Subject: Soil sampling robot for our berry rows

Hello,

We are the automation team of a berry research farm. Our people take soil samples on foot and post them to a laboratory, so results arrive after the watering and feeding decisions are made. We want a wheeled robot that drives to a given point in a row, takes a soil core, measures pH, conductivity and nitrate there in one part of soil to four parts of water, and sends us the result. We will build and maintain three a year for our own fields.

The plants stand on ridges 0.3 to 0.4 m high with flanks of about 45 degrees. The alleys between them are level and 1.6 m wide, and the robot must turn square to a ridge there. Gates are 750 mm wide and pipes hang at 1.5 m. It must pass over hoses and clods 90 mm high. Our van's ramp allows 120 kg.

We need cores at least 250 mm long, from a ridge's flank and also from level ground. Our soil reads up to 2 MPa on a penetrometer. One sample may take 20 minutes, and a round is six samples without a refill of water. Between points it should drive at 0.8 m/s or more. It should run for 3 hours on a charge, and our chargers are 24 V.

It works outdoors and in tunnels, from 0 to 40 °C. We don't sample in rain. Pickers work nearby, so anyone must be able to stop it, at the robot or from a distance, and it must stay put without power.

The price should be in the middle: sound parts, nothing exotic. We are a sheet metal and machine shop. Three robots a year pay for no moulds or dies, and one fitter with hand tools puts them together.

Regards,
Field automation

## Design

**What the soil pushes back with**

The robot may weigh 120 kg, and whatever pushes a tube into the ground also pushes the robot up. That decides more than anything else, so I start there. A tip 16 mm outside with a mouth of 11.8 mm displaces π/4 × (16² − 11.8²) = 92 mm². At 2 MPa it needs 184 N. Skin friction could add 20 kPa × π × 16 × 300 = 300 N, but if the tube turns at 40 rpm its skin moves 33 mm/s round and only 1 mm/s forwards. Then about 9 N of that falls on the feed, and 300 N × 8 mm = 2.4 N m on a spin motor of 6 N m.

I expect 105 kg, with the centre of mass about 315 mm ahead of the rear tyres' contact. At the steepest probe angle the push has a lever of 901 mm about that contact, so the nose lifts at 1030 × 0.315 / 0.901 = 360 N. Ground anchors would allow more, but they need drives of their own and hold poorly in a loose ridge. At about 193 N I don't need them. A relay between the thrust cell and the feed driver ends every push at 280 N, whatever the software does. Its zero must be set with the carriage hanging at 55 degrees, or the carriage's weight pushes unread. Pulling out lifts the tail at about 1030 × 0.285 / 0.435 = 675 N, a little less with the carriage far down, so the controller stops a pull at 550 N.

**Why the sampler slopes**

An upright mast would have to stand over the ridge: 400 mm of ridge plus 1335 mm of frame is 1.74 m, and the pipes hang at 1.5 m. A sloping frame meets a 45 degree flank squarely from the alley. Fixed at 45 degrees, though, it reaches only 212 mm into level ground. So it tilts from 40 to 55 degrees about a pivot 275 mm high. At 55 degrees the probe's line meets level ground 230 mm past the nose. The lip reaches 532 mm past it, which gives 302 mm of core.

Two self-locking 1500 N actuators tilt it on a lever of at least 0.41 m. The frame and its load, taken as 35 kg at 600 mm, need 35 × 9.81 × 0.6 × cos 40° = 158 N m. One actuator alone gives 615 N m.

**Getting the core out again**

A core must leave the tube without hands. A fixed 11.1 mm extractor hangs from the head of the frame and passes down through the hollow spindle. As the probe comes home, the extractor grinds the core out through seven side windows into a chute. The tube therefore has to come back behind the chute, which makes the feed 985 mm long. A wet core may stick with 20 kPa on the bore: π × 12.7 × 300 × 0.02 = 239 N. I allow three times that, 720 N. This force closes between extractor and carriage, and none of it reaches the ground.

The feed is a Tr14 × 3 screw. A belt would let the carriage run down without power; the screw, at about 33 % efficiency, locks itself. It needs 720 × 3 / (2π × 0.33) = 1.04 N m. The stepper gives 1.8 N m at 3 A, so set to 1 A and behind a 6:1 reducer it gives about 3.6 N m. The thrust bearings sit at the head, so the 720 N pulls the screw straight, and only the 280 N push can buckle it.

Screw and probe lie 120 mm apart, a couple of 86 N m. Two long ball bushes on each 16 mm shaft, 85 mm between centres, take 86.4 / 2 / 0.085 = 508 N each, against a rating of 1230 N.

**Turning in the alley**

Steered wheels at 35 degrees on a 600 mm wheelbase put the outer front wheel on a radius of 0.6 / sin 35° = 1.05 m, too much for a 1.6 m alley. Skid steering turns on the spot, and the nose sweeps a radius of about 0.69 m. The price is torque. With friction of 0.6 the tyres resist with at most 4 × 257 × 0.6 × 0.30 = 185 N m, which would ask 345 N, or 57 N m, of each side. One gear motor a side gives 35 N m rated and 70 peak, so turns on firm ground use the peak. At 58 rpm a 330 mm tyre runs at 1.0 m/s. The motor sits on the rear axle, and a 30 mm toothed belt takes the front one along. The front housings slide in slots to tension it. Spring brakes hold without power.

**The laboratory under the nose**

A 300 mm core weighs about 46 g, and with four parts of water it makes 200 ml. The pot is turned from acetal, 82 mm across, and stands on two load cells, so the soil's mass is the reading less the metered water. The pot shuttles sideways: from the chute to a cover where the mixer may run, then to the middle, where the electrodes dip in and, once they have moved aside, the pot tips over and is rinsed. A magnet in the funnel must close a switch on that cover before the mixer's driver is enabled.

Three electrodes dip from an arm and park in a wet cup. If the lift jams at its peak of 200 N, the column's foot, 100 × 4.76 mm, sees 200 × 211 / 378 = 112 MPa, against a yield of 193. In 3 mm sheet it would yield. The lift's rail carriage is weaker: 200 × 0.186 = 37 N m, against about 14 in the usual tables for its size. So the lift's current must be cut until it stalls below 75 N.

**Making three a year**

The body is a welded tub of 3 mm 5052 sheet, laser-cut and folded, with the battery and the drive electronics under a gasketed deck with two hatches. Most of the sampler's electronics sit in a box on a rack above it. The sampler's frame is 30 mm slotted profile, sawn and screwed: it needs no welding jig, and sensors and portals can be shifted along it. Hubs, housings and axles are turned. The carriage is milled, with both spindle bearing seats in one set-up. Odd shapes such as the funnel, chute and electrode arm are sintered in PA12, which needs no mould.

I buy motors, rails, bushes, actuators, wheels, pumps and electrodes. The spin motor's lead runs in a small drag chain; the leads of the camera, the satellite antenna, the left ultrasonic sensor and the nose's stop buttons lie in a fixed duct over the frame. Hoses and the other leads to moving parts hang in free loops.

The shop welds and coats the tub and presses the bearings in; the fitter then fits the laboratory, axles, belts, electrics, deck, rack and wheels. The sloping frame is built on a table, lifted on with a hand chain hoist and pinned. The battery lifts out by its handle through the rear hatch, and the tip unscrews when worn.

Four stop buttons and a radio stop drop the contactor of all drives, which closes again only on a reset.

**Check against the brief**

- Gate 750 mm: met, 650 over the tyres.
- Pipes at 1.5 m: met, 1302 mm at the steepest tilt.
- Alley 1.6 m: met, turning circle about 1.38 m.
- Obstacles of 90 mm: met between the wheels on firm, level ground, with 105 mm under the skid guard's lip before the tyres squash; in soft soil to be tested. Climbing is missed where both rear tyres meet a hard 90 mm edge at once: that asks a grip of 0.8 or more, against the 0.6 taken above. Hoses that high need ramps, to which the buyer must agree; a clod under one tyre is to be tested.
- 120 kg: 105 kg is an estimate; to be weighed.
- Core of 250 mm: met by reach, 300 mm in a flank and 302 mm in level ground.
- Soil of 2 MPa: 193 N against 280 N; to be tested.
- 0.8 m/s: met, 1.0 m/s.
- 20 minutes: the feed takes 300 s in soil and about 557 s free, 14 minutes in all. Mixing and reading have the rest; to be tested.
- Six samples: 2 l of water gives 333 ml each, 184 for the mix and 149 for rinsing. Whether that rinses clean is to be tested.
- 3 hours: the lead-acid battery's 480 Wh hold for a 20-hour discharge. In 3 hours it gives about three quarters, 360 Wh, and at 0 °C about a fifth less, 288 Wh, which allows at most 96 W on average; to be tested.
- 24 V charging: met in voltage. The socket takes 7 A, so its 10 A fuse must be smaller, and the buyer must say whether the chargers stay below that and suit lead-acid.
- Measuring and sending: electrodes for all three values, a scale and a computer with a mobile link are aboard; accuracy is to be tested.
- Driving to a given point: by satellite receiver, depth camera and two ultrasonic sensors; to be tested.
- No moulds or dies: met.
- One fitter with hand tools: missed in part. The bearings need a press, and lifting on the sloping frame, about 35 kg, takes a second person or a hoist. So the shop presses the bearings in beforehand, and the fitter gets a hand chain hoist and slings for the frame.
- 0 to 40 °C: to be tested; the water is the limit at the cold end.
- Stopping at the robot: met, by four buttons on one safety relay. Two are reached from the rear. Someone caught by the probe can't reach those, so one more sits on each side of the nose, at most √(337² + 250² + 429²) = 600 mm from where the probe enters level ground at 55 degrees.
- Stopping from a distance: missed, since only whoever carries the hand transmitter can do it. Everyone working nearby must carry one, which takes a receiver for several that lets each sign off, since a lost signal stops the robot; how many it can watch has to be worked out, and each adds to the price.
- Standing without power: met, by the spring brakes, which hold 2 × 1 × 50 / 0.165 = 606 N at the tyres; a level alley asks next to none.
- Price: not costed, so not shown; the parts list must be priced before release.

Some weak spots stay open. In firmer soil the probe stops short and reports its depth, and a sloping lane eats into the margin against lifting. The extractor leaves 0.35 mm a side in the tip's mouth and 0.78 in the bore, so some soil carries over. Throwing the first core away would cost another 14 minutes and miss the 20, so the carry-over has to be measured and the buyer asked how much is allowed. The deepest 15 to 20 mm of a full core may fall ahead of the hopper. The guide shafts may sag about 1.4 mm, against a sensor gap of 2. The laboratory is open: it is wiped, not hosed, and must be covered in a shower.

The model below still lacks the receiver for several transmitters and a rain cover for the laboratory. I won't release it without them.

design.py (build123d, millimetres) builds the pieces and their assembly, and ends with product, the parts list, where each made piece names the folder of its shop programs. Part 1 of 5:

FILE: design.py
"""A skid-steered orchard robot with a sloping soil sampler and a small laboratory under its nose."""
import math
from collections import defaultdict, namedtuple
from contextlib import contextmanager, nullcontext

from build123d import *


# ---- Stock and threads
FOIL, THIN, SHEET, THICK, PLATE, SLAB, BLOCK = 0.91, 1.9, 3.04, 4.76, 6.35, 9.53, 12.7
FOAM, SEAL_GAP = 2.28, 1.6  # closed-cell EPDM gaskets: free, and squeezed by 30 %
BEND_R = {FOIL: 1, THIN: 2, SHEET: 4, THICK: 6}  # inner radius for each thickness
PITCH = {3: 0.5, 4: 0.7, 5: 0.8, 6: 1, 8: 1.25, 10: 1.5, 12: 1, 14.5: 0.5, 16: 1, 18: 1, 20: 1.5, 22: 1.5}
CORE = {3: 2.5, 4: 3.3, 5: 4.2, 6: 5, 8: 6.8, 10: 8.5, 14.5: 14}
CLEAR = {3: 3.4, 4: 4.5, 5: 5.5, 6: 6.6, 8: 9}
WASHERS = {3: (3.2, 9, 0.8), 4: (4.3, 12, 1), 6: (6.4, 18, 1.6)}  # ISO 7093: bore, outside, thickness
SLEEVES = {3: (6.4, 14), 12: (6.4, 14), 16: (3.2, 6), 60: (5.3, 10)}  # by length: bore, outside
NUTS = {12: (17, 4), 16: (19, 2.5), 18: (24, 4), 20: (24, 3), 22: (26, 6)}  # across flats, height
CLINCH_HOLE, CLINCH_BODY = {4: 5.4, 6: 8.7}, {4: (7.9, 2), 6: (11, 4)}  # self-clinching nuts: hole; diameter, height
BEARINGS = {"6004": (20, 27, 42, 12), "6800": (10, 12.9, 19, 5), "626": (6, 10.2, 19, 6)}  # bore, inner ring, outside, width
SEAT_GRIP = 0.02  # outer rings in aluminium sit N7
EDGE_BREAK = 0.3  # on cut edges that a hand meets, where the piece is too long for the tumbler

# ---- Profile 30 x 30, slot 8
BAR, SLOT, LIP, SLOT_DEEP, SLOT_ROOM, SLOT_WEB, BAR_EDGE = 30, 8.2, 2.1, 9, 16.5, 1.6, 2
HALF = BAR / 2
SINK = {6: 11, 8: 14}  # counterbores, down to the slot's floor
CORE_TAP = 22
GUSSET_W, GUSSET_T, GUSSET_WALL = 28, 5, 3
LARGE, SMALL = (85, 55), (40, 22)  # gussets: leg, screw from the corner
ANGLE_LEG, ANGLE_HOLE, ANGLE_W = 36, 24, 26

# ---- Carrier
TYRE_D, TYRE_W, RIM_D, RIM_W, LUGS, LUG_H, LUG_W = 330, 114, 152, 84, 14, 13, 14
TRACK, WHEELBASE = 536, 600
AXLE_Z, AXLE_Y = TYRE_D / 2, WHEELBASE / 2
BODY_X, FRONT_Y, REAR_Y, FLOOR_Z, DECK_Z = 200, -355, 425, 115, 400
LEDGE_Z, BULKHEAD_Y = 226, -230  # recess for the laboratory
INSIDE_X, FLOOR_TOP, DECK_UNDER = BODY_X - SHEET, FLOOR_Z + SHEET, DECK_Z - SHEET
WALL_TOP, HATCH_Z = DECK_UNDER - SEAL_GAP, DECK_Z + SEAL_GAP
SIDE_FLANGE, SIDE_CHAMFER = 38, 40
RAIL_X, RAIL_END = 182, 410
RAIL_SCREWS = (-205, -40, 170, 385)
GUARD_Z, GUARD_W, GUARD_TOP, GUARD_END, GUARD_DROP, GUARD_LIP = 342, 122, 72, 116, 38, 15
GUARD_SCREWS, GUARD_SCREW_DROP = (-35, 35), 20
HATCH_Y, PUMP_HATCH_Y, HATCH_L, HATCH_W, HATCH_LAP = 300, -122, 176, 260, 18  # over the battery, and over fuses and computer
BUMPER_Z, BUMPER_OUT, BUMPER_X, BUMPER_FOOT, BUMPER_H = 195, 60, 130, 45, 60
BUMPER_SCREWS = [(x * (BUMPER_X + 30), z) for x in (-1, 1) for z in (-18, 18)]
PANEL_Z, RESET_Z, STOP_X, KEY_X, SOCKET_X, DATA_X, VENT_X, PANEL_HOLE, SOCKET_HOLE = 340, 290, -150, 150, 110, -110, 60, 22.3, 16.2  # rear wall
DECK_GLANDS, DRAINS, DRAIN_D = [(x, 165) for x in (140, 100, 60)], ((0, -335), (0, 405)), 6  # the drains stay open

# ---- Wheel drive; lengths along the axle count outward from the side panel
AXLE_D, COLLAR_D, HOUSING_D, FLANGE_D, FLANGE_T, FLANGE_PCD = 20, 25, 56, 94, 10, 78
TENSION, JACK_Y, JACK_BLOCK, JACK_SCREWS = (-2, 4), 70 - AXLE_Y, (20, 52), 17  # the front axle slides from taut to slack; a jack screw pushes it
HOUSING_IN, SEAT_IN, SEAT_OUT, SEAL_AT, HOUSING_OUT, LIP_D = -12, -9, 37, 40, 48, 36
HUB_IN, HUB_FLANGE, HUB_FACE, HUB_OUT, HUB_D, HUB_FLANGE_D, HUB_PCD = 52, 72, 82, 86, 40, 84, 64
PULLEY_IN, PULLEY_OUT, PULLEY_TEETH, BELT_PITCH, BELT_W = -55, -15, 30, 8, 30
PULLEY_R = PULLEY_TEETH * BELT_PITCH / (2 * math.pi) - 0.7
GEARBOX_IN, GEARBOX_OUT, GEARBOX_L, GEARBOX_H, GEARBOX_HOLES = -132, -62, 90, 80, (60, 50)
MOTOR_D, MOTOR_L, BRAKE_D, BRAKE_L = 76, 150, 62, 32
FRONT_AXLE_IN, REAR_AXLE_IN = PULLEY_IN + 1, GEARBOX_IN - 1
KEY_W, KEY_L, KEY_DEEP, KEYWAY_TOP = 6, 25, 3.5, 12.8  # DIN 6885
FRONT_KEYS, REAR_KEYS = (69, -35), (69, -35, -97)
CLIP_GROOVE = (44.5, 1.85)  # DIN 472, 42 x 1.75
TRAY_Z, TRAY_W, TRAY_LIP, STRAP_W, TRAY_SCREW_X = 215, 250, 24, 60, 112
BATTERY, PAD_T, PAD_GAP = (181, 154, 167), 4, 3
END_PLATES = {"Axle end plate": (CLEAR[8], 28, THICK), "Gear end plate": (CLEAR[4], 18, SHEET)}
BRACKET_X, BRACKET_L, BRACKET_FOOT = BODY_X + GEARBOX_IN, 100, 40
BRACKET_SCREWS = (BRACKET_X - 26, 35)
Unit = namedtuple("Unit", "at size screws")  # a boxed unit: where it stands, its case, its screw holes
FLOOR_UNITS = {"Motor controller": Unit((0, 125), (120, 120, 28), ((-52, -67), (52, 67))),
               "Contactor": Unit((0, 10), (44, 44, 58), ((-30, 0), (30, 0))),
               "Fuse block": Unit((75, -65), (60, 80, 32), ((0, -47), (0, 47))),
               "Converter": Unit((75, -170), (64, 58, 22), ((-39, 0), (39, 0))),
               "Battery guard": Unit((-15, -60), (40, 62, 40), ((0, -38), (0, 38))),
               "Safety relay": Unit((-85, -45), (45, 80, 70), ((0, -47), (0, 47))),
               "Stop receiver": Unit((85, 15), (70, 40, 30), ((-42, 0), (42, 0)))}
COMPUTER = Unit((-65, -160), (100, 110, 55), ((-58, -40), (58, -40), (-58, 40), (58, 40)))
PUMPS = {"Dosing pump": Unit((-50, -90), (54, 76, 54), ((0, -45), (0, 45))), "Rinsing pump": Unit((-105, -90), (46, 76, 46), ((0, -45), (0, 45)))}
LAB_BOX, FRAME_BOX = Unit((-125, 330), (80, 60, 40), ((-25, -37), (25, 37))), Unit((-60, 650), (90, 28, 26), ((-54, 0), (54, 0)))
TRANSMITTER = Unit((164, 325), (50, 80, 32), ((0, -47), (0, 47)))
STOP_STATION = Unit((RAIL_X, 620), (68, 68, 53), ((0, -44), (0, 44)))  # on the mast, at the height of a hand
NOSE_STOP_W = 75  # two more, outside on the low portal's posts, for whoever is caught by the probe
FOOT_T, DAMPER, BARB_D = 3, 15, 5  # barbs for hose 4 x 6

# ---- Subframe
LOWER_ARM_Z, POST_Y, ARM_END, ARM_SCREWS = 145, -460, -505, (-335, -255)
UPPER_ARM_Z = LEDGE_Z + HALF
OUTRIGGER_X = {"Left outrigger": -325, "Right outrigger": 285}
SKID_Y, SKID_W, SKID_X, SKID_DROP, SKID_SCREWS = -570, 29, 138, 25, (202, 226)  # guard of the laboratory
PILLOW_H, PILLOW_SCREWS, PILLOW_W, PIVOT_D = 19, 28, 20, 12  # KP001 pillow blocks
PIVOT = (0, POST_Y, UPPER_ARM_Z + HALF + PILLOW_H)
TILT = (-5, 10)
REST_PLATE, REST_SCREWS = ((-210, 352), (-135, 362), (-135, 545), (-165, 565), (-210, 550)), (-172, 372)
REST_ALONG, BUFFER_H = 385, 20  # rest bar
RACK_Y, RACK_TOP, RACK_BARS = 5, 690, (475, 615, 675)
MAST_Y, MAST_H = 345, 300  # for the radio antenna and a stop button
BOX_AT, BOX, BOX_WALL, BOX_LID = (65, 570), (200, 300, 100), 3, 20
BOARD, BOARD_T, BOARD_Z, BOARD_SCREWS, BOSS_H = (170, 140), 1.6, 55, (160, 130), 12
PLUGS = {"supply": (68, -59), "link": (52, -61), "laboratory": (14, -61), "frame": (-32, -61), "feed driver": (-62, -61), "mixer driver": (-75, -46), "instruments": (-76, 34),
         "left actuator": (76, -18), "right actuator": (76, 4), "dosing pump": (76, 26), "rinsing pump": (76, 42)}  # on the board
DRIVER = Unit((25, -80), (106, 75, 34), ((-59, 0), (59, 0)))
MIXER_DRIVER = Unit((-66, -80), (26, 50, 12), ((0, -31), (0, 31)))
LIMITER, PUSH_LIMIT = Unit((10, -132), (60, 22, 25), ((-37, 0), (37, 0))), 280  # it stops the feed at this push, in N, with no program between
GLANDS = {"laboratory": (1, -125), "instruments": (1, -95), "mixer": (1, -65), "feed": (1, -35), "frame": (1, -5),
          "supply": (-1, -100), "link and pumps": (-1, -65), "left actuator": (-1, -30), "right actuator": (-1, 5)}  # side and height in the box
GLAND_Z, GLAND_HOLE = 60, 20.2
TANK_X, TANK, TANK_Z, TANK_GAP, TANK_SCREWS, TANK_OUTLETS = -97, (110, 125, 195), 588, 14, (70, 80), (-20, 20)
ACTUATOR_X, ACTUATOR_FOOT, ACTUATOR_S, ACTUATOR_SHUT, ACTUATOR_STROKE = 218, (-40, 345), 885, 450, 150
EYE_W, PIN_D, PAD_SCREWS, PAD_L, PAD_W = 14.6, 10, 28, 78, 28
PIN_BLOCK, PIN_BLOCK_L, PIN_BLOCK_SCREWS, PIN_BLOCK_SINK = 25.4, 68, 24, 7

# ---- Sloping frame: x across, s uphill from the nose, w up from its top face
SLOPE, FRAME_L, FRAME_W = 45, 1335, 370
PIVOT_S, PIVOT_W = 190, -87
MEMBER_X, WINDOW_X = FRAME_W / 2 - HALF, FRAME_W / 2 - BAR
CROSSBAR_S, INNER_X, INNER_START, INNER_SCREW = 650, 128, 55, 130
UPPER_START, UPPER_SCREWS = 390, (420, 830)
UPPER_W = BLOCK + HALF
LOW_PORTAL, MID_PORTAL, TOP_PORTAL = (265, 150), (950, 100), (1110, 115)  # s, height
CHAIN_BAR_S, CHAIN_X, CHAIN_W, CHAIN_H, CHAIN_PITCH = 1000, -12, 36, 20, 30
CORNER_L, CORNER_W, CORNER_SCREWS = 114, BAR, (55, 85)
LEG_L, LEG_SCREWS = 75, (55, 85)
FOOT_HOLES = ((41, 46), (35, 68))
SADDLE_SCREWS, TIE_X, TIE_S, TIE = (-42, 38), (-149, 133), (585, 848), (4.8, 1.3)  # on the middle portal and the right upper member
LUG_T, LUG_FOOT, LUG_L, LUG_R, LUG_ROOT, LUG_SCREWS = 15, 9, 80, 16, 20, 30
LUG_X = RAIL_X - PILLOW_W / 2 - LUG_T
CAMERA_X, CAMERA, CAMERA_UP, CAMERA_SCREWS = 90, (90, 25, 25), 52, 45
ANTENNA, ANTENNA_AT, ANTENNA_PAD, ANTENNA_FEET = (34, 38), (-18, 41), 24, (-34, 34)

# ---- Feed
AXIS_W, GUIDE_X, SCREW_X, PROBE_X = 34, 120, 60, -60
GUIDE_D, GUIDE_START, HEAD_S, STOP_RING = 16, BAR + THICK, 1210, 10  # the shafts run from their holders on the nose bar to the head plate
CARRIAGE_S, CARRIAGE_L, CARRIAGE_H = 870, 65, 56
BUSH_H, BUSH_W, BUSH_L, BUSH_T, BUSH_WING, BUSH_SCREWS = 19, 50, 85, 38.5, 32.5, (36, 60)
CHEEK = (-35, 2 * BUSH_L - 35)
CARRIAGE_X = GUIDE_X - BUSH_H - BLOCK
FEED = (CARRIAGE_S + CHEEK[1] + STOP_RING - HEAD_S, CARRIAGE_S + CHEEK[0] - STOP_RING - GUIDE_START)
SCREW_D, SCREW_LEAD, JOURNAL_D, NUT_D, NUT_FLANGE, NUT_PCD = 14, 3, 10, 26, 46, 35  # Tr14 x 3
SCREW_STUB, SCREW_GROOVE = 3, (9.6, 1.1)  # the screw's end past its floating bearing, with a groove for DIN 471, 10 x 1
MODULE, TEETH, GEAR_FACE, GEAR_HUB, GEAR_L, GEAR_KEY = 2, 32, 14, 24, 24, (3, 16, 1.8, 6.4)
MOTOR_W = AXIS_W - MODULE * TEETH
GEAR_S = HEAD_S + 19
NEMA23, NEMA23_SCREWS, NEMA23_PILOT = 57, 47.14, 38.1
SUPPORT, SUPPORT_SCREWS, SUPPORT_PILOT, SUPPORT_FLANGE, SUPPORT_L, SUPPORT_COLLAR = 42, 29.7, 34, 10, 27, 5.5  # FK10: two collars and two 7000 bearings fill its length
FEED_SPACER = (10.2, 14)  # bore and outside; from the unit's upper collar to the gear
THRUST_D, THRUST_L, THRUST_PCD = 52, 20, 42  # load cell between that unit and the head plate
HEAD_TOP, GUARD_R, GUARD_DEEP, GUARD_BEVEL, GUARD_EARS = 60, 41, 39, 10, (-46, 46)  # gear guard
SONAR_X, SONAR_S, SONAR_W, SONAR_D, SONAR_SPAN, SONAR_SCREWS = 118, 220, 76, 18, (-47, 7), (53, 73)  # the ball bushes pass under the sonars
SENSOR_X, SENSOR_S, SENSOR_D, SENSOR_GAP = -95, (52, 541, 726, 1195), 12, 2  # under the left cheek
CHUTE_S, CHUTE_W, CHUTE_WALL, CHUTE_FLOOR, CHUTE_SCREWS = (157, 520), 40, 2.5, -25, (335, 375)
CHUTE_LEAN, FLUSH_BOSS, FLUSH_W, FLUSH_JET, FLUSH_DIP = 15, 14, -31, 1.5, 4  # the front wall leans toward the nose by this angle; jet at the trough's head
SPOUT = ((CHUTE_S[0], -38), (188, -66), (228, CHUTE_FLOOR))  # s and w of its lip, its lowest corner and the floor's end
DRAG_X, DRAG_W, DRAG_H, DRAG_R, DRAG_END, DRAG_START, DRAG_BEND = 12, 16, 10, 48, 45, 610, 1153  # drag chain of the spin motor's lead; its bend runs up to DRAG_BEND
DRAG_FLOOR = THIN - BAR - BLOCK

# ---- Probe; lengths along the spindle count from the carriage's lower face
PROBE_D, PROBE_WALL, PROBE_TIP = 15.875, 1.6, 258  # at the steepest tilt, the full feed takes a core of 300 from level ground
SPINDLE_NOSE, NOSE_D, SOCKET_DEEP, SPINDLE_TOP, SPINDLE_BORE, SPINDLE_FLATS, SPINDLE_SEAT = -32, 28, 48, 207, 13, 18, 59
SPINDLE_MOUTH = (16.4, 3)  # across and deep: the extractor leaves the spindle low in the stroke, and this cone takes its point in again
PROBE_L = CARRIAGE_S + SPINDLE_NOSE + SOCKET_DEEP - PROBE_TIP
CUTTER_D, CUTTER_L, CUTTER_BEVEL, MOUTH, MOUTH_L = 16, 22, 8, 11.8, 3  # the tip cuts a core 7 % narrower than the tube's bore, so that it slides up freely
CUTTER_THREAD, CUTTER_SOCKET, PROBE_SPIGOT = 14.5, 12, 10  # M14.5 x 0.5 to DIN 13, which the spin draws tight
WINDOWS, WINDOW_L, WINDOW_W, WINDOW_PITCH, WINDOW_START = 7, 24, 8, 42, 44
EXTRACTOR_D, EXTRACTOR_TIP, FLUTE_L = 11.112, PROBE_TIP - FEED[0] - 5, 40  # its point stands out of the lip at the top of the stroke
BRIDGE_UP, BRIDGE_SCREWS = 60, (-21, 21)  # the extractor hangs behind the head plate, which the spindle passes
BRIDGE_SLOT_L, BRIDGE_SLOT_W, BRIDGE_SLOT_DEEP, BRIDGE_SLOT_LEAD = 16, 9, 5, 0.5  # two flats on the extractor sit in this slot and hold it against the spin
EXTRACTOR_FLATS, EXTRACTOR_FLAT_L = BRIDGE_SLOT_W - 0.1, BRIDGE_SLOT_DEEP + 1  # its end face seats on the slot's floor
STEADY_D, STEADY_L, STEADY_FOOT, STEADY_PLAY, STEADY_MOUTH = 36, 15, 8, 0.6, 25
DOG_D, DOG_L, DOG_SCREW, DOG_AT = 4, 1.5, 8, 12  # ISO 4028 M6
CAP_SCREWS, SPIN_H = 42, 40

# ---- Laboratory
POT_X, POT_Y, TIP_Z, SHUTTLE, TIP = PROBE_X, -494, 200, (-56, 144), (0, 180)
RAIL_W, RAIL_H, SLIDE_H, SLIDE_W, SLIDE_L, SLIDE_SCREWS, RAIL_PITCH = 12, 8, 13, 27, 34.7, (15, 20), 25  # size 12 rail
LONG_RAIL, SHORT_RAIL = 240, 190
NEMA17, NEMA17_L, NEMA17_SCREWS, NEMA17_PILOT, LEAD_D, LEAD, LEAD_PCD = 42.3, 34, 31, 22, 8, 2, 16
STEPPER_OFF, STEPPER_FOOT = 26, (18, 14)
SHUTTLE_RAIL_Z, SHUTTLE_SCREW_Z, SHUTTLE_MOTOR_X, SHUTTLE_SCREW_L, SHUTTLE_EAR = 150, 195, 132, 250, 19
CELL, CELL_Z, CELL_Y, CELL_SCREWS = (80, 12.7), 132, (-392, -418), (20, 35)
DOWN_STOP, UP_STOP, STOP_GAP, STOP_SCREW = (27.5, CELL_Y[1]), (40.5, -389), 0.3, 12  # set with a feeler: they take the load off the cells when the pot is leant on
TIP_FACE_Y, CRADLE_Y, TIP_SHAFT, TIP_FLATS, TIP_SCREWS = -437, -443.5, 8, 6, [(x, z) for x in (-13, 35) for z in (-15, 15)]
POT_Z, POT_D, POT_WALL, POT_BASE, POT_H, POT_SCREWS = 160, 82, 2.5, 25, 92, 34  # a core of 45 g in four parts of water makes 200 ml
MIXER_GAP, MIXER_SHAFT, MIXER_FLATS, BLADE_Z, BLADE_R = 16, 6, 5, 30, 22
FUNNEL_R, FUNNEL_H, FUNNEL_SKIRT, NOZZLE_Z, NOZZLE_R, NOZZLE, JETS = 37.5, 23, 17, 16, 40, 40, (-22, 22)  # the hose swings clear of the load cells
MIXING_X, COVER_GAP, COVER_T, COVER_SCREWS, MAGNET, MAGNET_R = POT_X + SHUTTLE[0], 3, 6, (-406, -382), (6, 3), 43  # the mixer runs only here, under its cover
THROAT_R, SPIGOT, SHOULDER, POT_RING, POT_NOTCH, BAFFLE = 19, 10.5, 40, (73, 2.5), (6.35, 2.5), (8, 2, 52)  # whirled flat against the wall, 220 ml stay under the shoulder
COLUMN_T = THICK
COLUMN_X, CROSS_Y, WEB_Y, COLUMN_TOP, CROSS, LIFT = -40, -305, -283, 420, (-15, 135), (-150, 0)
CROSS_SCREW_Z, CROSS_MOTOR_X, CROSS_SCREW_L, COLUMN_EAR = 264, -130, 200, -66
LIFT_SCREW, LIFT_RAIL_X, LIFT_SLIDE_Z, LIFT_SEAT_Z, LIFT_SCREW_L = (-32, -308), 20, 419, 399, 175
ELECTRODE_X, ELECTRODE_D, ELECTRODE_CAP, ELECTRODE_L, ELECTRODE_R, CLAMP_Z, CLAMP_H, CLAMP_R = 0, 12, 16, 100, 9.6, 345, 15, 22
DIP, CROSSING = -76, -108  # of the lift: in the pot, and between cup and frame; its middle switch trips at the one from above, at the other from below
LANDING, HEEL_Y, HEEL_Z, POST_W = DIP - 4, (-380, -366), 388, 52  # a lift that overruns sets its arm's heel on the shuttle's post, 7 before the clamp meets the funnel
DUMP = {"shuttle": ELECTRODE_X - POT_X, "cross": 70}  # the pot turns over in the middle, clear of chute, cover and electrodes
CUP_R, CUP_Z, CUP_SCREWS = 20.5, (127, 156), (150, 180)  # the pot passes over it
CUP_X = ELECTRODE_X + CROSS[1]
PARKED = {"cross": CROSS[1], "lift": LIFT[0]}  # the electrodes stand in their cup while a core is taken, and the carriage passes over their arm
CROSS_RAIL_X, SHUTTLE_RAIL_X = COLUMN_X + sum(CROSS) / 2, POT_X + sum(SHUTTLE) / 2
HOME_SWITCH, HOME_SCREWS, HOME_GAP, HOME_BACK = (28, 10, 8), (-9, -2), 1.5, 20  # it looks at the flank of the rail's steel carriage
HOME_OFF = SLIDE_W / 2 + HOME_GAP + HOME_SWITCH[1] / 2
SHUTTLE_HOME = (POT_X + SHUTTLE[0] - HOME_BACK, SHUTTLE_RAIL_Z + HOME_OFF)
CROSS_HOME = (COLUMN_X + CROSS[0] / 2 - HOME_BACK, CROSS_Y + HOME_OFF)  # it trips with the electrodes over the pot's place
LIFT_HOME = (LIFT_RAIL_X + HOME_OFF, LIFT_SLIDE_Z + HOME_BACK)
LIFT_SWITCHES = (LIFT_HOME[1], LIFT_SLIDE_Z + (DIP + CROSSING + HOME_BACK) / 2)


# ======== Features that many pieces share
X, Y, Z = Vector(1, 0, 0), Vector(0, 1, 0), Vector(0, 0, 1)
ON_BASE = (Align.CENTER, Align.CENTER, Align.MIN)
SIDES = (-1, 1)


def grid(a, b):
    """The four corners of an a by b hole pattern."""
    return [(i * a / 2, j * b / 2) for i in SIDES for j in SIDES]


def polar(r, angle):
    return r * math.cos(math.radians(angle)), r * math.sin(math.radians(angle))


def circle(d, count=4, start=45):
    """Places on a pitch circle."""
    return [polar(d / 2, start + 360 * k / count) for k in range(count)]


def block(x, y, z, mode=Mode.ADD):
    """A box between two values on each axis."""
    with Locations((sum(x) / 2, sum(y) / 2, sum(z) / 2)):
        Box(abs(x[1] - x[0]), abs(y[1] - y[0]), abs(z[1] - z[0]), mode=mode)


def rod(d, start, along, length, mode=Mode.ADD):
    with Locations(Plane(start, z_dir=along)):
        Cylinder(d / 2, length, align=ON_BASE, mode=mode)


def hole(at, along, d, depth, **more):
    return {"at": tuple(at), "along": tuple(along), "d": d, "depth": depth, **more}


def tapped(at, along, m, deep, through=False):
    """A blind hole is drilled three pitches deeper than its thread."""
    return hole(at, along, CORE[m], deep + (0 if through else 3 * PITCH[m]), tap=m, tap_depth=deep, through=through)


def insert_seat(at, along, m):
    """For a heat-set insert, one more than its thread across and deep."""
    return hole(at, along, m + 1, m + 1)


def cut_holes(holes):
    for h in holes:
        if not h.get("through"):
            rod(h["d"], h["at"], h["along"], h["depth"], Mode.SUBTRACT)
        if "tap" in h:
            rod(h["tap"], h["at"], h["along"], h["tap_depth"], Mode.SUBTRACT)


def pierce(d, points, along=Z, depth=15):
    """Holes through a wall, from depth before each point to depth behind it."""
    with Locations(*[Plane(Vector(p), z_dir=along) for p in points]):
        Cylinder(d / 2, 2 * depth, mode=Mode.SUBTRACT)


def outline(points, plane=Plane.XY, radii=()):
    """A polygon as a sketch; radii are (corner, radius)."""
    with BuildSketch(plane) as shape:
        Polygon(*points, align=None)
        for corner, r in radii:
            fillet(shape.vertices().sort_by_distance(Vector(corner))[0], r)
    return shape.sketch


def prism(points, plane, span, radii=(), mode=Mode.ADD):
    """A polygon, extruded between two heights above its plane."""
    extrude(outline(points, plane.offset(span[0]), radii), amount=span[1] - span[0], dir=plane.z_dir, mode=mode)


def rounded(points, r):
    return [(p, r) for p in points]


def beside(line, t):
    """The line that runs t to the left of this one."""
    line = [Vector(p) for p in line]
    left = [Z.cross(b - a).normalized() for a, b in zip(line, line[1:])]
    return [p + (m + n) * (t / (1 + m.dot(n))) for p, m, n in zip(line, left[:1] + left, left + left[-1:])]


def fold(face, t, plane, span, radii=None, mode=Mode.ADD):
    """Bent sheet: face is the line of one face in section, and the metal lies to its left."""
    face, back, bends = beside(face, 0), beside(face, t), []
    for k, r in enumerate(radii or [BEND_R[t]] * (len(face) - 2), 1):
        inner, outer = (back, face) if (face[k] - face[k - 1]).cross(face[k + 1] - face[k]).Z > 0 else (face, back)
        bends += [(inner[k], r), (outer[k], r + t)]
    prism([(p.X, p.Y) for p in face + back[::-1]], plane, span, bends, mode)


def lip(origin, out, down, width, height, t):
    """A flange that starts at a sheet's edge: origin lies on the outer face, where the bend begins."""
    reach = BEND_R[t] + t
    fold([(-1, 0), (reach, 0), (reach, height)], t, Plane(origin, x_dir=out, z_dir=Vector(out).cross(Vector(down))), (-width / 2, width / 2))


def turned(section):
    """A body of revolution about z from its (radius, z) section."""
    revolve(outline(section, Plane.XZ), Axis.Z)


def steps(*sizes, edge=0.5):
    """A turned contour from (diameter, from z, to z) steps, with its outer corners broken; a negative edge gives a bore."""
    points = []
    for k, (d, a, b) in enumerate(sizes):
        free = [j in (-1, len(sizes)) or (d - sizes[j][0]) * edge > 2.5 * edge * edge for j in (k - 1, k + 1)]
        points += [(d / 2 - edge, a), (d / 2, a + abs(edge))] if free[0] else [(d / 2, a)]
        points += [(d / 2, b - abs(edge)), (d / 2 - edge, b)] if free[1] else [(d / 2, b)]
    return points


def solid(contour):
    return [(0, contour[0][1]), *contour, (0, contour[-1][1])]


def keyseat(z, d, width, length, deep):
    """A closed keyway on the +x side of a shaft."""
    with BuildSketch(Plane((d / 2 - deep, 0, z), x_dir=Z, z_dir=X)) as seat:
        SlotOverall(length, width)
    extrude(seat.sketch, amount=deep, mode=Mode.SUBTRACT)


def keyway(width, top, z):
    block((0, top), (-width / 2, width / 2), z, Mode.SUBTRACT)


def flats(across, z):
    """Two flats on a shaft, toward +x and -x."""
    for side in SIDES:
        block((side * across / 2, side * across), (-across, across), z, Mode.SUBTRACT)


def flat_bore(d, across, plane, depth):
    """A bore with two flats, for such a shaft."""
    with BuildSketch(plane) as bore:
        Circle(d / 2)
        Rectangle(across, 2 * d, mode=Mode.INTERSECT)
    extrude(bore.sketch, amount=depth, both=True, mode=Mode.SUBTRACT)


# ======== Standard parts
CAP_HEADS = {3: (5.5, 2.5), 4: (7, 3), 5: (8.5, 4), 6: (10, 5), 8: (13, 6)}  # ISO 4762: head, key
BUTTON_HEADS = {3: (5.7, 1.65, 2), 4: (7.6, 2.2, 2.5), 5: (9.5, 2.75, 3), 6: (10.5, 3.3, 4), 8: (14, 4.4, 5)}  # ISO 7380: head, height, key
CIRCLIPS = {10: (4.8, 1, 3.3, 1.8, 1.5, 3, 1.8), 20: (9.5, 1.2, 4, 2.6, 2, 4, 3.6)}  # DIN 471: groove's radius, thickness, lug, back, eye, lug's width, gap


def hexagon(across, z, mode=Mode.ADD):
    prism(circle(across / math.cos(math.pi / 6), 6, 0), Plane.XY, z, mode=mode)


def make_cap_screw(m, length):
    head, key = CAP_HEADS[m]
    with BuildPart() as screw:
        turned(solid([(m / 2, -length), (m / 2, 0), (head / 2, 0), (head / 2, 0.9 * m), (0.45 * head, m)]))
        hexagon(key, (0.45 * m, m), Mode.SUBTRACT)
    return screw.part


def make_button_screw(m, length):
    head, high, key = BUTTON_HEADS[m]
    with BuildPart() as screw:
        turned(solid([(m / 2, -length), (m / 2, 0), (head / 2, 0), (head / 2, 0.15 * high), (0.42 * head, 0.55 * high), (0.62 * key, high)]))
        hexagon(key, (0.35 * high, high), Mode.SUBTRACT)
    return screw.part


def make_hexagon_bolt(m, length):
    with BuildPart() as bolt:
        hexagon(10, (0, 4))
        rod(m, (0, 0, 0), -Z, length)
    return bolt.part


def make_set_screw(m, length):
    with BuildPart() as screw:
        turned(solid([(0.38 * m, -length), (m / 2, 0.12 * m - length), (m / 2, 0)]))
        hexagon(m / 2, (-0.4 * length, 0), Mode.SUBTRACT)
    return screw.part


def make_dog_screw():
    """Its shoulder on z = 0, the dog toward -z."""
    top = DOG_SCREW - DOG_L
    with BuildPart() as screw:
        turned(solid([(DOG_D / 2, -DOG_L), (DOG_D / 2, 0), (3, 0), (3, top)]))
        hexagon(3, (top - 3, top), Mode.SUBTRACT)
    return screw.part


def make_shoulder_screw(d, length, m, thread):
    with BuildPart() as screw:
        turned(solid([(m / 2, -thread), (m / 2, 0), (d / 2, 0), (d / 2, length), (d / 2 + 3, length), (d / 2 + 3, length + m - 2)]))
        hexagon(d / 2, (length + 2, length + m), Mode.SUBTRACT)
    return screw.part


def make_nut(m, across, high):
    with BuildPart() as nut:
        hexagon(across, (0, high))
        Hole(m / 2)
    return nut.part


def make_ring(bore, outside, high):
    """A washer, sleeve or rubber ring."""
    with BuildPart() as ring:
        Cylinder(outside / 2, high, align=ON_BASE)
        Hole(bore / 2)
    return ring.part


def make_insert(m):
    with BuildPart() as insert:
        turned([(m / 2, 0), (m / 2, -m - 1), (m / 2 + 0.5, -m - 1), (m / 2 + 0.5, 0)])
    return insert.part


def make_clinch_nut(m):
    shank, (d, high) = CLINCH_HOLE[m], CLINCH_BODY[m]
    with BuildPart() as nut:
        turned([(m / 2, -0.9), (shank / 2, -0.9), (shank / 2, 0), (d / 2, 0), (d / 2, high), (m / 2, high)])
    return nut.part


def make_blind_nut():
    """A self-clinching nut M4 with a closed end."""
    shank, d = CLINCH_HOLE[4], CLINCH_BODY[4][0]
    with BuildPart() as nut:
        turned([(2, -0.9), (shank / 2, -0.9), (shank / 2, 0), (d / 2, 0), (d / 2, 9), (0, 9), (0, 7.5), (2, 7.5)])
    return nut.part


def make_hammer_nut():
    with BuildPart() as nut:
        prism([(-8, 0), (-8, -2.4), (-6.2, -4.2), (6.2, -4.2), (8, -2.4), (8, 0)], Plane.YZ, (-3.9, 3.9))
        prism([(3.9, 8), (-3.9, 8), (-3.9, -8), (3.9, -8)], Plane.XY, (-4.2, 0), rounded([(3.9, 8), (-3.9, -8)], 3.5), Mode.INTERSECT)  # so that it turns one way
        Cylinder(3.9, 1.6, align=ON_BASE)
        Hole(3)
    return nut.part


def make_inner_ring(size):
    bore, ring, _, width = BEARINGS[size]
    return make_ring(bore, ring, width)


def make_outer_ring(size):
    _, ring, outside, width = BEARINGS[size]
    bore, rim = ring / 2 + 0.1, outside / 2 - (outside - ring) / 5
    with BuildPart() as outer:
        turned([(bore, 0.3), (rim, 0.3), (rim, 0), (outside / 2, 0), (outside / 2, width), (rim, width), (rim, width - 0.3), (bore, width - 0.3)])
    return outer.part


def make_shaft_seal(d, outside):
    """DIN 3760 A, 7 wide, its lip toward -z."""
    r, big = d / 2, outside / 2
    with BuildPart() as seal:
        turned([(big, 0), (big, 7), (r + 0.8, 7), (r, 2), (r + 0.6, 1), (r + 2, 1), (r + 2, 5.5), (big - 1.5, 5.5), (big - 1.5, 0)])
    return seal.part


def make_shaft_circlip(d):
    """DIN 471, on the floor of its groove."""
    inner, thick, lug, back, eye, wide, gap = CIRCLIPS[d]
    across = gap / 2 + wide / 2
    with BuildPart() as ring:
        with BuildSketch() as flat:
            with Locations((0, 0.2 * back)):
                Circle(inner + 0.8 * back)
            with Locations((-across, -0.6 * inner), (across, -0.6 * inner)):
                Rectangle(wide, inner + lug, align=(Align.CENTER, Align.MAX))
            Circle(inner + lug, mode=Mode.INTERSECT)
            Circle(inner, mode=Mode.SUBTRACT)
            Rectangle(gap, inner + 2 * lug, align=(Align.CENTER, Align.MAX), mode=Mode.SUBTRACT)
            fillet(flat.vertices(), 0.15 * back)
            with Locations(*[(side * across, -math.sqrt((inner + lug - eye) ** 2 - across**2)) for side in SIDES]):
                Circle(eye / 2, mode=Mode.SUBTRACT)
        extrude(amount=thick)
    return ring.part


def make_bore_circlip():
    """DIN 472, 42 x 1.75, sprung into its groove."""
    outer, lug, back, eye, gap = CLIP_GROOVE[0] / 2, 5.9, 4.1, 2.5, 7.1
    reach, across = outer - lug + eye, gap / 2 + eye
    turn = math.asin(across / reach)
    with BuildPart() as ring:
        with BuildSketch() as flat:
            Circle(outer + back)
            with Locations((0, -0.2 * back)):
                Circle(outer - 0.8 * back, mode=Mode.SUBTRACT)
            with Locations(Rot(0, 0, math.degrees(turn)) * Pos(-gap / 4, -outer)):
                Rectangle(2 * eye + gap / 2, 2 * lug)
            mirror(about=Plane.YZ)
            Circle(outer, mode=Mode.INTERSECT)
            Rectangle(gap, 2 * outer, align=(Align.CENTER, Align.MAX), mode=Mode.SUBTRACT)
            fillet(flat.vertices(), 0.2 * back)
            with Locations(*[(side * across, -reach * math.cos(turn)) for side in SIDES]):
                Circle(eye / 2, mode=Mode.SUBTRACT)
        extrude(amount=1.75)
    return ring.part


def make_key(width, length):
    with BuildPart() as key:
        with BuildSketch(Plane((0, 0, 0), x_dir=Z, z_dir=X)):
            SlotOverall(length, width)
        extrude(amount=width)
    return key.part


def make_o_ring(bore, cord):
    with BuildPart() as ring:
        Torus((bore + cord) / 2, cord / 2)
    return ring.part


def make_cable_tie():
    """Drawn tight round a profile that lies along z; its head stands on +x."""
    width, thick = TIE
    with BuildPart() as tie:
        with BuildSketch():
            RectangleRounded(BAR + 2 * thick, BAR + 2 * thick, BAR_EDGE + thick)
            RectangleRounded(BAR, BAR, BAR_EDGE, mode=Mode.SUBTRACT)
        extrude(amount=width / 2, both=True)
        block((HALF, HALF + 5.6), (-4, 4), (-4, 4))
    return tie.part


def make_gland():
    with BuildPart() as gland:
        turned(solid([(10, -8), (10, 23), (8.5, 27)]))
        hexagon(25, (0, 6.5))
        hexagon(25, (10, 21))
        pierce(13, [(0, 0)], depth=30)
    return gland.part


def make_boxed_unit(unit, m=4):
    """A case on a foot plate, with grooves on top."""
    length, width, high = unit.size
    reach = [max(size / 2, *(abs(s[k]) + 6 for s in unit.screws)) for k, size in enumerate((length, width))]
    with BuildPart() as case:
        Box(2 * reach[0], 2 * reach[1], FOOT_T, align=ON_BASE)
        Box(length, width, high, align=ON_BASE)
        with Locations((0, 0, high)), GridLocations(8, 1, int(length // 10), 1):
            Box(3, width - 12, 1.6, mode=Mode.SUBTRACT)
        pierce(CLEAR[m], unit.screws, depth=FOOT_T)
    return case.part


def make_pump(unit):
    """Motor and head on a foot, with two hose barbs toward -y."""
    d, length, _ = unit.size
    with BuildPart() as pump:
        Box(d - 10, 2 * unit.screws[1][1] + 12, FOOT_T, align=ON_BASE)
        block((-d / 2, d / 2), (-length / 2, -length / 8), (0, d))
        rod(d - 8, (0, -length / 8, d / 2), Y, length * 5 / 8)
        for side in SIDES:
            rod(BARB_D, (side * d / 3, -length / 2, d * 0.7), -Y, 10)
        pierce(CLEAR[4], unit.screws, depth=FOOT_T)
    return pump.part


# ======== Profile members: along z, mitred across x, counterbored from +x
Member = namedtuple("Member", "length taps sinks mitres holes brushed", defaults=((), (), (0, 0), (), ()))  # brushed: open ends of long members, whose edges are broken by hand
MEMBERS = {
    "Deck rail": Member(RAIL_END - BULKHEAD_Y, sinks=[(y - BULKHEAD_Y, 6) for y in RAIL_SCREWS], brushed=(0, 1)),
    "Upper arm": Member(BULKHEAD_Y - 5 - ARM_END, sinks=[(POST_Y - ARM_END, 8)]),
    "Lower arm": Member(FRONT_Y - POST_Y - HALF, (0, 1)),
    "Arm post": Member(LEDGE_Z - LOWER_ARM_Z + HALF, (1,), holes=[HALF]),
    **{name: Member(abs(x) - RAIL_X + HALF, sinks=[(HALF, 8)]) for name, x in OUTRIGGER_X.items()},
    "Rack post": Member(RACK_TOP - DECK_Z - BAR, sinks=[(z - DECK_Z - BAR, 8) for z in RACK_BARS]),
    "Rack bar": Member(2 * RAIL_X - BAR, (0, 1)),
    "Rest bar": Member(2 * BODY_X, (0, 1)),
    "Antenna mast": Member(MAST_H, (1,)),
    "Main member": Member(FRAME_L - HALF, (0,), mitres=(0, 45)),
    "Mitred bar": Member(2 * MEMBER_X, mitres=(-45, 45)),
    "Nose bar": Member(2 * WINDOW_X),
    "Crossbar": Member(2 * WINDOW_X, sinks=[(WINDOW_X + side * INNER_X, 8) for side in SIDES]),
    "Inner member": Member(CROSSBAR_S - HALF - INNER_START, (1,), [(INNER_SCREW - INNER_START, 6)], brushed=(0,)),
    "Upper member": Member(MID_PORTAL[0] + HALF - UPPER_START, sinks=[(s - UPPER_START, 6) for s in UPPER_SCREWS], brushed=(0, 1)),
    "Cross tie": Member(FRAME_W, sinks=[(HALF, 6), (FRAME_W - HALF, 6)], brushed=(0, 1)),
    "Low portal post": Member(LOW_PORTAL[1] - HALF, mitres=(0, 45)),
    "Middle portal post": Member(MID_PORTAL[1] - 2 * BAR - BLOCK),
    "Top portal post": Member(TOP_PORTAL[1] - HALF, mitres=(0, 45)),
    "Nose leg": Member(LEG_L),
}


def bar_section():
    """Corners of the profile, with the radius at each."""
    room, top = SLOT_ROOM / 2, HALF - LIP
    floor = HALF - SLOT_DEEP
    half = [(SLOT / 2, HALF), (SLOT / 2, top), (room, top), (room, room + SLOT_WEB), (floor - SLOT_WEB, floor)]
    side = [(HALF, HALF, BAR_EDGE), *((x, y, 0) for x, y in half), *((-x, y, 0) for x, y in half[::-1])]
    return [(round(x * c - y * s, 3), round(x * s + y * c, 3), r) for c, s in ((1, 0), (0, 1), (-1, 0), (0, -1)) for x, y, r in side]


def member_holes(name):
    m = MEMBERS[name]
    holes = [tapped((0, 0, end * m.length), Z * (1 - 2 * end), 8, CORE_TAP) for end in m.taps]
    return holes + [hole((HALF, 0, z), -X, CLEAR[8], BAR + 3) for z in m.holes]


def make_member(name):
    m, corners = MEMBERS[name], bar_section()
    with BuildPart() as member:
        prism([c[:2] for c in corners], Plane.XY, (-BAR * bool(m.mitres[0]), m.length + BAR * bool(m.mitres[1])), [(c[:2], c[2]) for c in corners if c[2]])
        Hole(CORE[8] / 2)
        for end in m.brushed:
            chamfer(member.edges().group_by(Axis.Z)[-end], EDGE_BREAK)
        for z, way, mitre in ((0, -1, m.mitres[0]), (m.length, 1, m.mitres[1])):
            if mitre:
                split(bisect_by=Plane((0, 0, z), z_dir=(-way * math.tan(math.radians(mitre)), 0, way)), keep=Keep.BOTTOM)
        cut_holes(member_holes(name))
        for z, size in m.sinks:
            with Locations(Plane((HALF, 0, z), z_dir=X)):
                CounterBoreHole(CLEAR[size] / 2, SINK[size] / 2, SLOT_DEEP, BAR)
    return member.part


def gusset_face(leg):
    return Plane(((leg + GUSSET_T) / 2, 0, (leg + GUSSET_T) / 2), x_dir=(1, 0, -1), z_dir=(1, 0, 1))


def make_gusset(size):
    """A die-cast corner bracket, its legs along x and z."""
    leg, screw = size
    inside = GUSSET_W / 2 - GUSSET_WALL
    with BuildPart() as gusset:
        prism([(0, 0), (leg, 0), (leg, GUSSET_T), (GUSSET_T, leg), (0, leg)], Plane.XZ, (-GUSSET_W / 2, GUSSET_W / 2))
        block((GUSSET_T, leg), (-inside, inside), (GUSSET_T, leg), Mode.SUBTRACT)
        with Locations(gusset_face(leg).offset(-8.4)):
            Box(10, 2 * inside + 1.6, 3, mode=Mode.SUBTRACT)  # catches for the cap
        pierce(CLEAR[6], [(screw, 0, 0)], Z, GUSSET_T)
        pierce(CLEAR[6], [(0, 0, screw)], X, GUSSET_T)
    return gusset.part


def make_gusset_cap(size):
    inside = GUSSET_W / 2 - GUSSET_WALL
    with BuildPart() as cap:
        Box((size[0] - GUSSET_T) * math.sqrt(2), GUSSET_W, 1.5, align=ON_BASE)
        for side in SIDES:
            prism([(side * y, z) for y, z in ((inside, 0), (inside, -7), (inside + 0.4, -7), (inside - 0.4, -9.5), (inside - 1, -9.5), (inside - 1, 0))], Plane.YZ, (-4, 4))
    return cap.part


def make_corner_angle():
    with BuildPart() as angle:
        fold([(0, ANGLE_LEG), (0, 0), (ANGLE_LEG, 0)], SHEET, Plane.XZ, (-ANGLE_W / 2, ANGLE_W / 2))
        pierce(CLEAR[6], [(ANGLE_HOLE, 0, 0)], Z, 5)
        pierce(CLEAR[6], [(0, 0, ANGLE_HOLE)], X, 5)
    return angle.part


# ======== Carrier: the tub's pieces have their origin on the floor under the middle of the carrier
def rail_screws(length, carriage):
    """Every second hole of a size 12 rail takes a screw, and the last; both count from its middle."""
    count = int((length - 10) // RAIL_PITCH)
    holes = [(k - count / 2) * RAIL_PITCH for k in range(count + 1)]
    free = [h for h in holes if abs(h - carriage) > SLIDE_L / 2 + 3]
    return sorted({*free[::2], free[-1]})


SHUTTLE_SCREWS, CROSS_SCREWS, LIFT_SCREWS = (rail_screws(length, -sum(way) / 2) for length, way in ((LONG_RAIL, SHUTTLE), (SHORT_RAIL, CROSS), (SHORT_RAIL, LIFT)))


def stepper_foot(x, y, z):
    return [(x + STEPPER_FOOT[0] * y, z + side * STEPPER_FOOT[1]) for side in SIDES]


SHUTTLE_FOOT, CROSS_FOOT = stepper_foot(SHUTTLE_MOTOR_X, -1, SHUTTLE_SCREW_Z), stepper_foot(CROSS_MOTOR_X, 1, CROSS_SCREW_Z)
BRACKET_FEET = [(x * BRACKET_SCREWS[0], AXLE_Y + y * BRACKET_SCREWS[1]) for x in SIDES for y in SIDES]
HATCH_SCREWS = [(i * (HATCH_W + HATCH_LAP) / 2, j * (HATCH_L + HATCH_LAP) / 2) for i in (-1, 0, 1) for j in (-1, 0, 1) if i or j]
DECK_NUTS = [(x, middle + y) for middle in (HATCH_Y, PUMP_HATCH_Y) for x, y in HATCH_SCREWS]


def unit_screws(*units):
    return [(u.at[0] + x, u.at[1] + y) for u in units for x, y in u.screws]

def make_belly_pan():
    with BuildPart() as pan:
        fold([(FRONT_Y, LEDGE_Z - SHEET), (FRONT_Y, FLOOR_Z), (REAR_Y, FLOOR_Z), (REAR_Y, WALL_TOP)], SHEET, Plane.YZ, (-INSIDE_X, INSIDE_X))
        pierce(CLINCH_HOLE[4], [(x, y, FLOOR_Z) for x, y in unit_screws(*FLOOR_UNITS.values())])
        pierce(CLEAR[4], [(x, y, FLOOR_Z) for x, y in unit_screws(COMPUTER)])
        pierce(CLEAR[6], [(x, y, FLOOR_Z) for x, y in BRACKET_FEET])
        pierce(DRAIN_D, [(x, y, FLOOR_Z) for x, y in DRAINS])
        pierce(CLEAR[8], [(side * RAIL_X, FRONT_Y, LOWER_ARM_Z) for side in SIDES], Y)
        pierce(3, [(SHUTTLE_RAIL_X + x, FRONT_Y, SHUTTLE_RAIL_Z) for x in SHUTTLE_SCREWS] + [(SHUTTLE_HOME[0] + x, FRONT_Y, SHUTTLE_HOME[1]) for x in HOME_SCREWS], Y)
        pierce(CLINCH_HOLE[4], [(x, FRONT_Y, z) for x, z in SHUTTLE_FOOT], Y)
        pierce(CLINCH_HOLE[6], [(x, REAR_Y, BUMPER_Z + z) for x, z in BUMPER_SCREWS], Y)
        pierce(PANEL_HOLE, [(STOP_X, REAR_Y, PANEL_Z), (STOP_X, REAR_Y, RESET_Z), (KEY_X, REAR_Y, PANEL_Z)], Y)
        pierce(SOCKET_HOLE, [(x, REAR_Y, PANEL_Z) for x in (SOCKET_X, DATA_X)], Y)
        pierce(GLAND_HOLE, [(VENT_X, REAR_Y, PANEL_Z)], Y)
    return pan.part


def make_bulkhead():
    with BuildPart() as wall:
        fold([(BULKHEAD_Y, WALL_TOP), (BULKHEAD_Y, LEDGE_Z), (FRONT_Y, LEDGE_Z)], SHEET, Plane.YZ, (-INSIDE_X, INSIDE_X))
        pierce(CLINCH_HOLE[4], [(x, BULKHEAD_Y, z) for x, z in CROSS_FOOT + unit_screws(LAB_BOX, TRANSMITTER)], Y)
        pierce(3, [(CROSS_RAIL_X + x, CROSS_Y, LEDGE_Z) for x in CROSS_SCREWS] + [(CROSS_HOME[0] + x, CROSS_HOME[1], LEDGE_Z) for x in HOME_SCREWS])
    return wall.part


SIDE_NUTS = [*((end * AXLE_Y + y, GUARD_Z - GUARD_SCREW_DROP) for end in SIDES for y in GUARD_SCREWS), REST_SCREWS,
             *((ACTUATOR_FOOT[0] + side * PAD_SCREWS, ACTUATOR_FOOT[1]) for side in SIDES), *((JACK_Y, AXLE_Z + side * JACK_SCREWS) for side in SIDES)]


def make_right_side_panel():
    corner = BEND_R[SHEET] + SHEET
    top, flange = WALL_TOP - corner, (BULKHEAD_Y + SHEET + 1, REAR_Y - SHEET - 1)
    low = [(FRONT_Y, FLOOR_Z), (REAR_Y, FLOOR_Z)]
    with BuildPart() as panel:
        prism([*low, (REAR_Y, top), (FRONT_Y + SIDE_CHAMFER, top), (FRONT_Y, top - SIDE_CHAMFER)], Plane.YZ, (INSIDE_X, BODY_X), rounded(low, corner))
        lip((BODY_X, sum(flange) / 2, top), Z, -X, flange[1] - flange[0], SIDE_FLANGE, SHEET)
        with BuildSketch(Plane.YZ.offset(BODY_X)):
            with Locations((sum(TENSION) / 2 - AXLE_Y, AXLE_Z)):  # the front housing slides, to tension the belt
                SlotCenterToCenter(TENSION[1] - TENSION[0], HOUSING_D + 0.6)
                with Locations(*circle(FLANGE_PCD)):
                    SlotCenterToCenter(TENSION[1] - TENSION[0], CLEAR[6])
            with Locations((AXLE_Y, AXLE_Z)):
                Circle(HOUSING_D / 2 + 0.3)
                with Locations(*circle(FLANGE_PCD)):
                    Circle(CLEAR[6] / 2)
            with Locations(*SIDE_NUTS):
                Circle(CLINCH_HOLE[6] / 2)
            with Locations(*((y, UPPER_ARM_Z) for y in ARM_SCREWS)):
                Circle(CLEAR[6] / 2)
            with Locations(ACTUATOR_FOOT):
                Circle(5)
        extrude(amount=-SHEET, mode=Mode.SUBTRACT)
        pierce(CLINCH_HOLE[6], [(RAIL_X, y, WALL_TOP) for y in RAIL_SCREWS], depth=4)
    return panel.part


def make_left_side_panel():
    with BuildPart() as panel:
        add(mirror(make_right_side_panel(), about=Plane.YZ, mode=Mode.PRIVATE))
    return panel.part


def make_deck():
    with BuildPart() as deck:
        with BuildSketch():
            with Locations((0, (BULKHEAD_Y + REAR_Y) / 2)):
                RectangleRounded(2 * BODY_X, REAR_Y - BULKHEAD_Y, 4)
            with Locations((0, HATCH_Y), (0, PUMP_HATCH_Y)):
                RectangleRounded(HATCH_W, HATCH_L, 8, mode=Mode.SUBTRACT)
        extrude(amount=SHEET)
        pierce(CLEAR[6], DECK_SCREWS)
        pierce(CLINCH_HOLE[4], DECK_NUTS)
        pierce(GLAND_HOLE, DECK_GLANDS)
    return deck.part


DECK_SCREWS = [(side * RAIL_X, y) for side in SIDES for y in RAIL_SCREWS]


def make_deck_gasket():
    """Stuck under the deck; a washer at each screw sets its squeeze."""
    front, rear = BULKHEAD_Y + 2 * SHEET, REAR_Y - 3 * SHEET
    with BuildPart() as gasket:
        with BuildSketch():
            with Locations((0, (BULKHEAD_Y + REAR_Y) / 2)):
                RectangleRounded(2 * INSIDE_X, REAR_Y - BULKHEAD_Y, 2)
            with Locations((0, (front + rear) / 2)):
                RectangleRounded(2 * (BODY_X - SIDE_FLANGE), rear - front, 4, mode=Mode.SUBTRACT)
        extrude(amount=FOAM)
        pierce(WASHERS[6][1] + 1, DECK_SCREWS)
    return gasket.part


def make_hatch():
    with BuildPart() as hatch:
        with BuildSketch():
            RectangleRounded(HATCH_W + 2 * HATCH_LAP, HATCH_L + 2 * HATCH_LAP, 12)
        extrude(amount=THIN)
        pierce(CLEAR[4], HATCH_SCREWS)
    return hatch.part


def make_hatch_gasket():
    with BuildPart() as gasket:
        with BuildSketch():
            RectangleRounded(HATCH_W + 2 * HATCH_LAP, HATCH_L + 2 * HATCH_LAP, 12)
            RectangleRounded(HATCH_W, HATCH_L, 8, mode=Mode.SUBTRACT)
        extrude(amount=FOAM)
        pierce(CLEAR[4], HATCH_SCREWS)
    return gasket.part


PUMP_NUTS = [(x, y - PUMP_HATCH_Y) for x, y in unit_screws(*PUMPS.values())]


def make_pump_hatch():
    """It lifts aside with the pumps on it."""
    with BuildPart() as hatch:
        add(make_hatch())
        pierce(CLINCH_HOLE[4], PUMP_NUTS)
    return hatch.part


def make_mudguard():
    """Its top's underside on z = 0, the flange against the side panel on x = 0."""
    corner = BEND_R[SHEET] + SHEET
    face = [(-GUARD_END, -GUARD_DROP), (-GUARD_TOP, 0), (GUARD_TOP, 0), (GUARD_END, -GUARD_DROP)]
    with BuildPart() as guard:
        fold(face, SHEET, Plane.YZ, (corner, GUARD_W - corner))
        lip((corner, 0, SHEET), -X, -Z, 2 * GUARD_TOP - 20, GUARD_SCREW_DROP + 14, SHEET)
        for a, b in zip(face, face[1:]):
            a, b = Vector(GUARD_W - corner, *a), Vector(GUARD_W - corner, *b)
            up = X.cross(b - a).normalized()
            lip((a + b) / 2 + up * SHEET, X, -up, (b - a).length - 12, GUARD_LIP, SHEET)
        pierce(CLEAR[6], [(0, y, -GUARD_SCREW_DROP) for y in GUARD_SCREWS], X)
    return guard.part


def make_bumper():
    end = BUMPER_X + BUMPER_FOOT
    with BuildPart() as bumper:
        fold([(-end, 0), (-BUMPER_X, 0), (-BUMPER_X, BUMPER_OUT - THICK), (BUMPER_X, BUMPER_OUT - THICK), (BUMPER_X, 0), (end, 0)], THICK, Plane.XY, (-BUMPER_H / 2, BUMPER_H / 2))
        pierce(CLEAR[6], [(x, 0, z) for x, z in BUMPER_SCREWS], Y)
    return bumper.part


# ---- Axle units, along z
BEARING_D, BEARING_W = BEARINGS["6004"][2:]
SEAT_D = BEARING_D - SEAT_GRIP
HOUSING_OUTSIDE = steps((HOUSING_D, HOUSING_IN, 0), (FLANGE_D, 0, FLANGE_T), (HOUSING_D, FLANGE_T, HOUSING_OUT))
HOUSING_BORE = steps((LIP_D, HOUSING_IN, SEAT_IN), (SEAT_D, SEAT_IN, HOUSING_OUT), edge=-0.5)
HOUSING_HOLES = [hole((x, y, 0), Z, CLEAR[6], FLANGE_T + 3) for x, y in circle(FLANGE_PCD)]
HUB_OUTSIDE = steps((HUB_D, HUB_IN, HUB_FLANGE), (HUB_FLANGE_D, HUB_FLANGE, HUB_FACE), (HUB_D, HUB_FACE, HUB_OUT))
HUB_BORE = steps((AXLE_D, HUB_IN, HUB_OUT), edge=-0.5)
HUB_HOLES = [tapped((x, y, HUB_FACE), -Z, 8, HUB_FACE - HUB_FLANGE, True) for x, y in circle(HUB_PCD)]
AXLE_SPACER, SPINDLE_SPACER = SEAT_OUT - SEAT_IN - 2 * BEARING_W, SPINDLE_SEAT - 2 * BEARING_W
END_TAP = 20


def make_bearing_housing():
    with BuildPart() as housing:
        turned(HOUSING_OUTSIDE + HOUSING_BORE[::-1])
        rod(CLIP_GROOVE[0], (0, 0, SEAT_OUT), Z, CLIP_GROOVE[1], Mode.SUBTRACT)
        cut_holes(HOUSING_HOLES)
    return housing.part


def make_nut_ring():
    """Inside the side panel. It stands on the floor, which lines its threads up, and slides with the housing."""
    with BuildPart() as ring:
        with BuildSketch():
            RectangleRounded(2 * (AXLE_Z - FLOOR_TOP - 0.2), HOUSING_D + 16, 8)
        extrude(amount=PLATE)
        Hole(HOUSING_D / 2 + 0.3)
        pierce(6, circle(FLANGE_PCD))
    return ring.part


JACK_TAP = tapped((JACK_BLOCK[0] / 2, 0, BLOCK / 2), -X, 6, JACK_BLOCK[0], True)


def make_jack_block(tap=True):
    """Behind the front housing, on whose flange its screw bears."""
    with BuildPart() as jack:
        with BuildSketch():
            RectangleRounded(*JACK_BLOCK, 3)
        extrude(amount=BLOCK)
        pierce(CLEAR[6], [(0, side * JACK_SCREWS) for side in SIDES])
        cut_holes([JACK_TAP] * tap)
    return jack.part


def axle_contour(start):
    return steps((AXLE_D, start, SEAT_OUT), (COLLAR_D, SEAT_OUT, HUB_IN), (AXLE_D, HUB_IN, HUB_OUT - 1))


def make_axle(start, keys):
    with BuildPart() as axle:
        turned(solid(axle_contour(start)))
        cut_holes([tapped((0, 0, start), Z, 8, END_TAP), tapped((0, 0, HUB_OUT - 1), -Z, 8, END_TAP)])
        for z in keys:
            keyseat(z, AXLE_D, KEY_W, KEY_L, KEY_DEEP)
    return axle.part


def make_front_axle():
    return make_axle(FRONT_AXLE_IN, FRONT_KEYS)


def make_rear_axle():
    return make_axle(REAR_AXLE_IN, REAR_KEYS)


def spacer_contours(length):
    return steps((COLLAR_D, 0, length), edge=0.3), steps((AXLE_D + 0.5, 0, length), edge=-0.3)


def make_spacer(length):
    outside, bore = spacer_contours(length)
    with BuildPart() as spacer:
        turned(outside + bore[::-1])
    return spacer.part


def make_axle_spacer():
    return make_spacer(AXLE_SPACER)


def make_hub():
    with BuildPart() as hub:
        turned(HUB_OUTSIDE + HUB_BORE[::-1])
        keyway(KEY_W, KEYWAY_TOP, (HUB_IN, HUB_OUT))
        cut_holes(HUB_HOLES)
    return hub.part


def make_axle_end_plate():
    return make_ring(*END_PLATES["Axle end plate"])


def make_pulley(flanged):
    with BuildPart() as pulley:
        with BuildSketch(Plane.XY.offset(PULLEY_IN)):
            Circle(PULLEY_R)
            with PolarLocations(PULLEY_R - 0.8, PULLEY_TEETH):
                Circle(2.6, mode=Mode.SUBTRACT)
        extrude(amount=PULLEY_OUT - PULLEY_IN)
        for z in (PULLEY_IN, PULLEY_OUT - 3) * flanged:
            rod(2 * PULLEY_R + 7, (0, 0, z), Z, 3)
        rod(COLLAR_D + 1, (0, 0, PULLEY_OUT), Z, SEAT_IN - PULLEY_OUT)
        Hole(AXLE_D / 2, -2 * PULLEY_IN)
        keyway(KEY_W, KEYWAY_TOP, (PULLEY_IN, SEAT_IN))
    return pulley.part


def make_belt():
    with BuildPart() as belt:
        with BuildSketch():
            SlotCenterToCenter(WHEELBASE, 2 * PULLEY_R + 4.4)
            SlotCenterToCenter(WHEELBASE, 2 * PULLEY_R, mode=Mode.SUBTRACT)
            with GridLocations(BELT_PITCH, 2 * PULLEY_R - 2.4, WHEELBASE // BELT_PITCH - 7, 2):  # teeth on the free runs
                Rectangle(4.6, 4)
        extrude(amount=BELT_W / 2, both=True)
    return belt.part


GEARBOX_TAPS = [tapped((x, y, GEARBOX_IN), Z, 6, 12) for y, x in grid(*GEARBOX_HOLES)]


def make_drive_motor():
    """A right-angle gear motor about the axle; its motor points to +y."""
    middle = (GEARBOX_IN + GEARBOX_OUT) / 2
    with BuildPart() as motor:
        block((-GEARBOX_H / 2, GEARBOX_H / 2), (-GEARBOX_L / 2, GEARBOX_L / 2), (GEARBOX_IN, GEARBOX_OUT))
        fillet(motor.edges().filter_by(Axis.Z), 8)
        rod(MOTOR_D - 16, (0, GEARBOX_L / 2, middle), Y, 12)
        rod(MOTOR_D, (0, GEARBOX_L / 2 + 12, middle), Y, MOTOR_L)
        rod(BRAKE_D, (0, GEARBOX_L / 2 + 12 + MOTOR_L, middle), Y, BRAKE_L)
        rod(50, (0, GEARBOX_L / 2 + 12 + MOTOR_L + BRAKE_L, middle), Y, 20)  # encoder
        rod(32.2, (0, 0, GEARBOX_IN), Z, GEARBOX_OUT - GEARBOX_IN, Mode.SUBTRACT)
        cut_holes(GEARBOX_TAPS)
    return motor.part
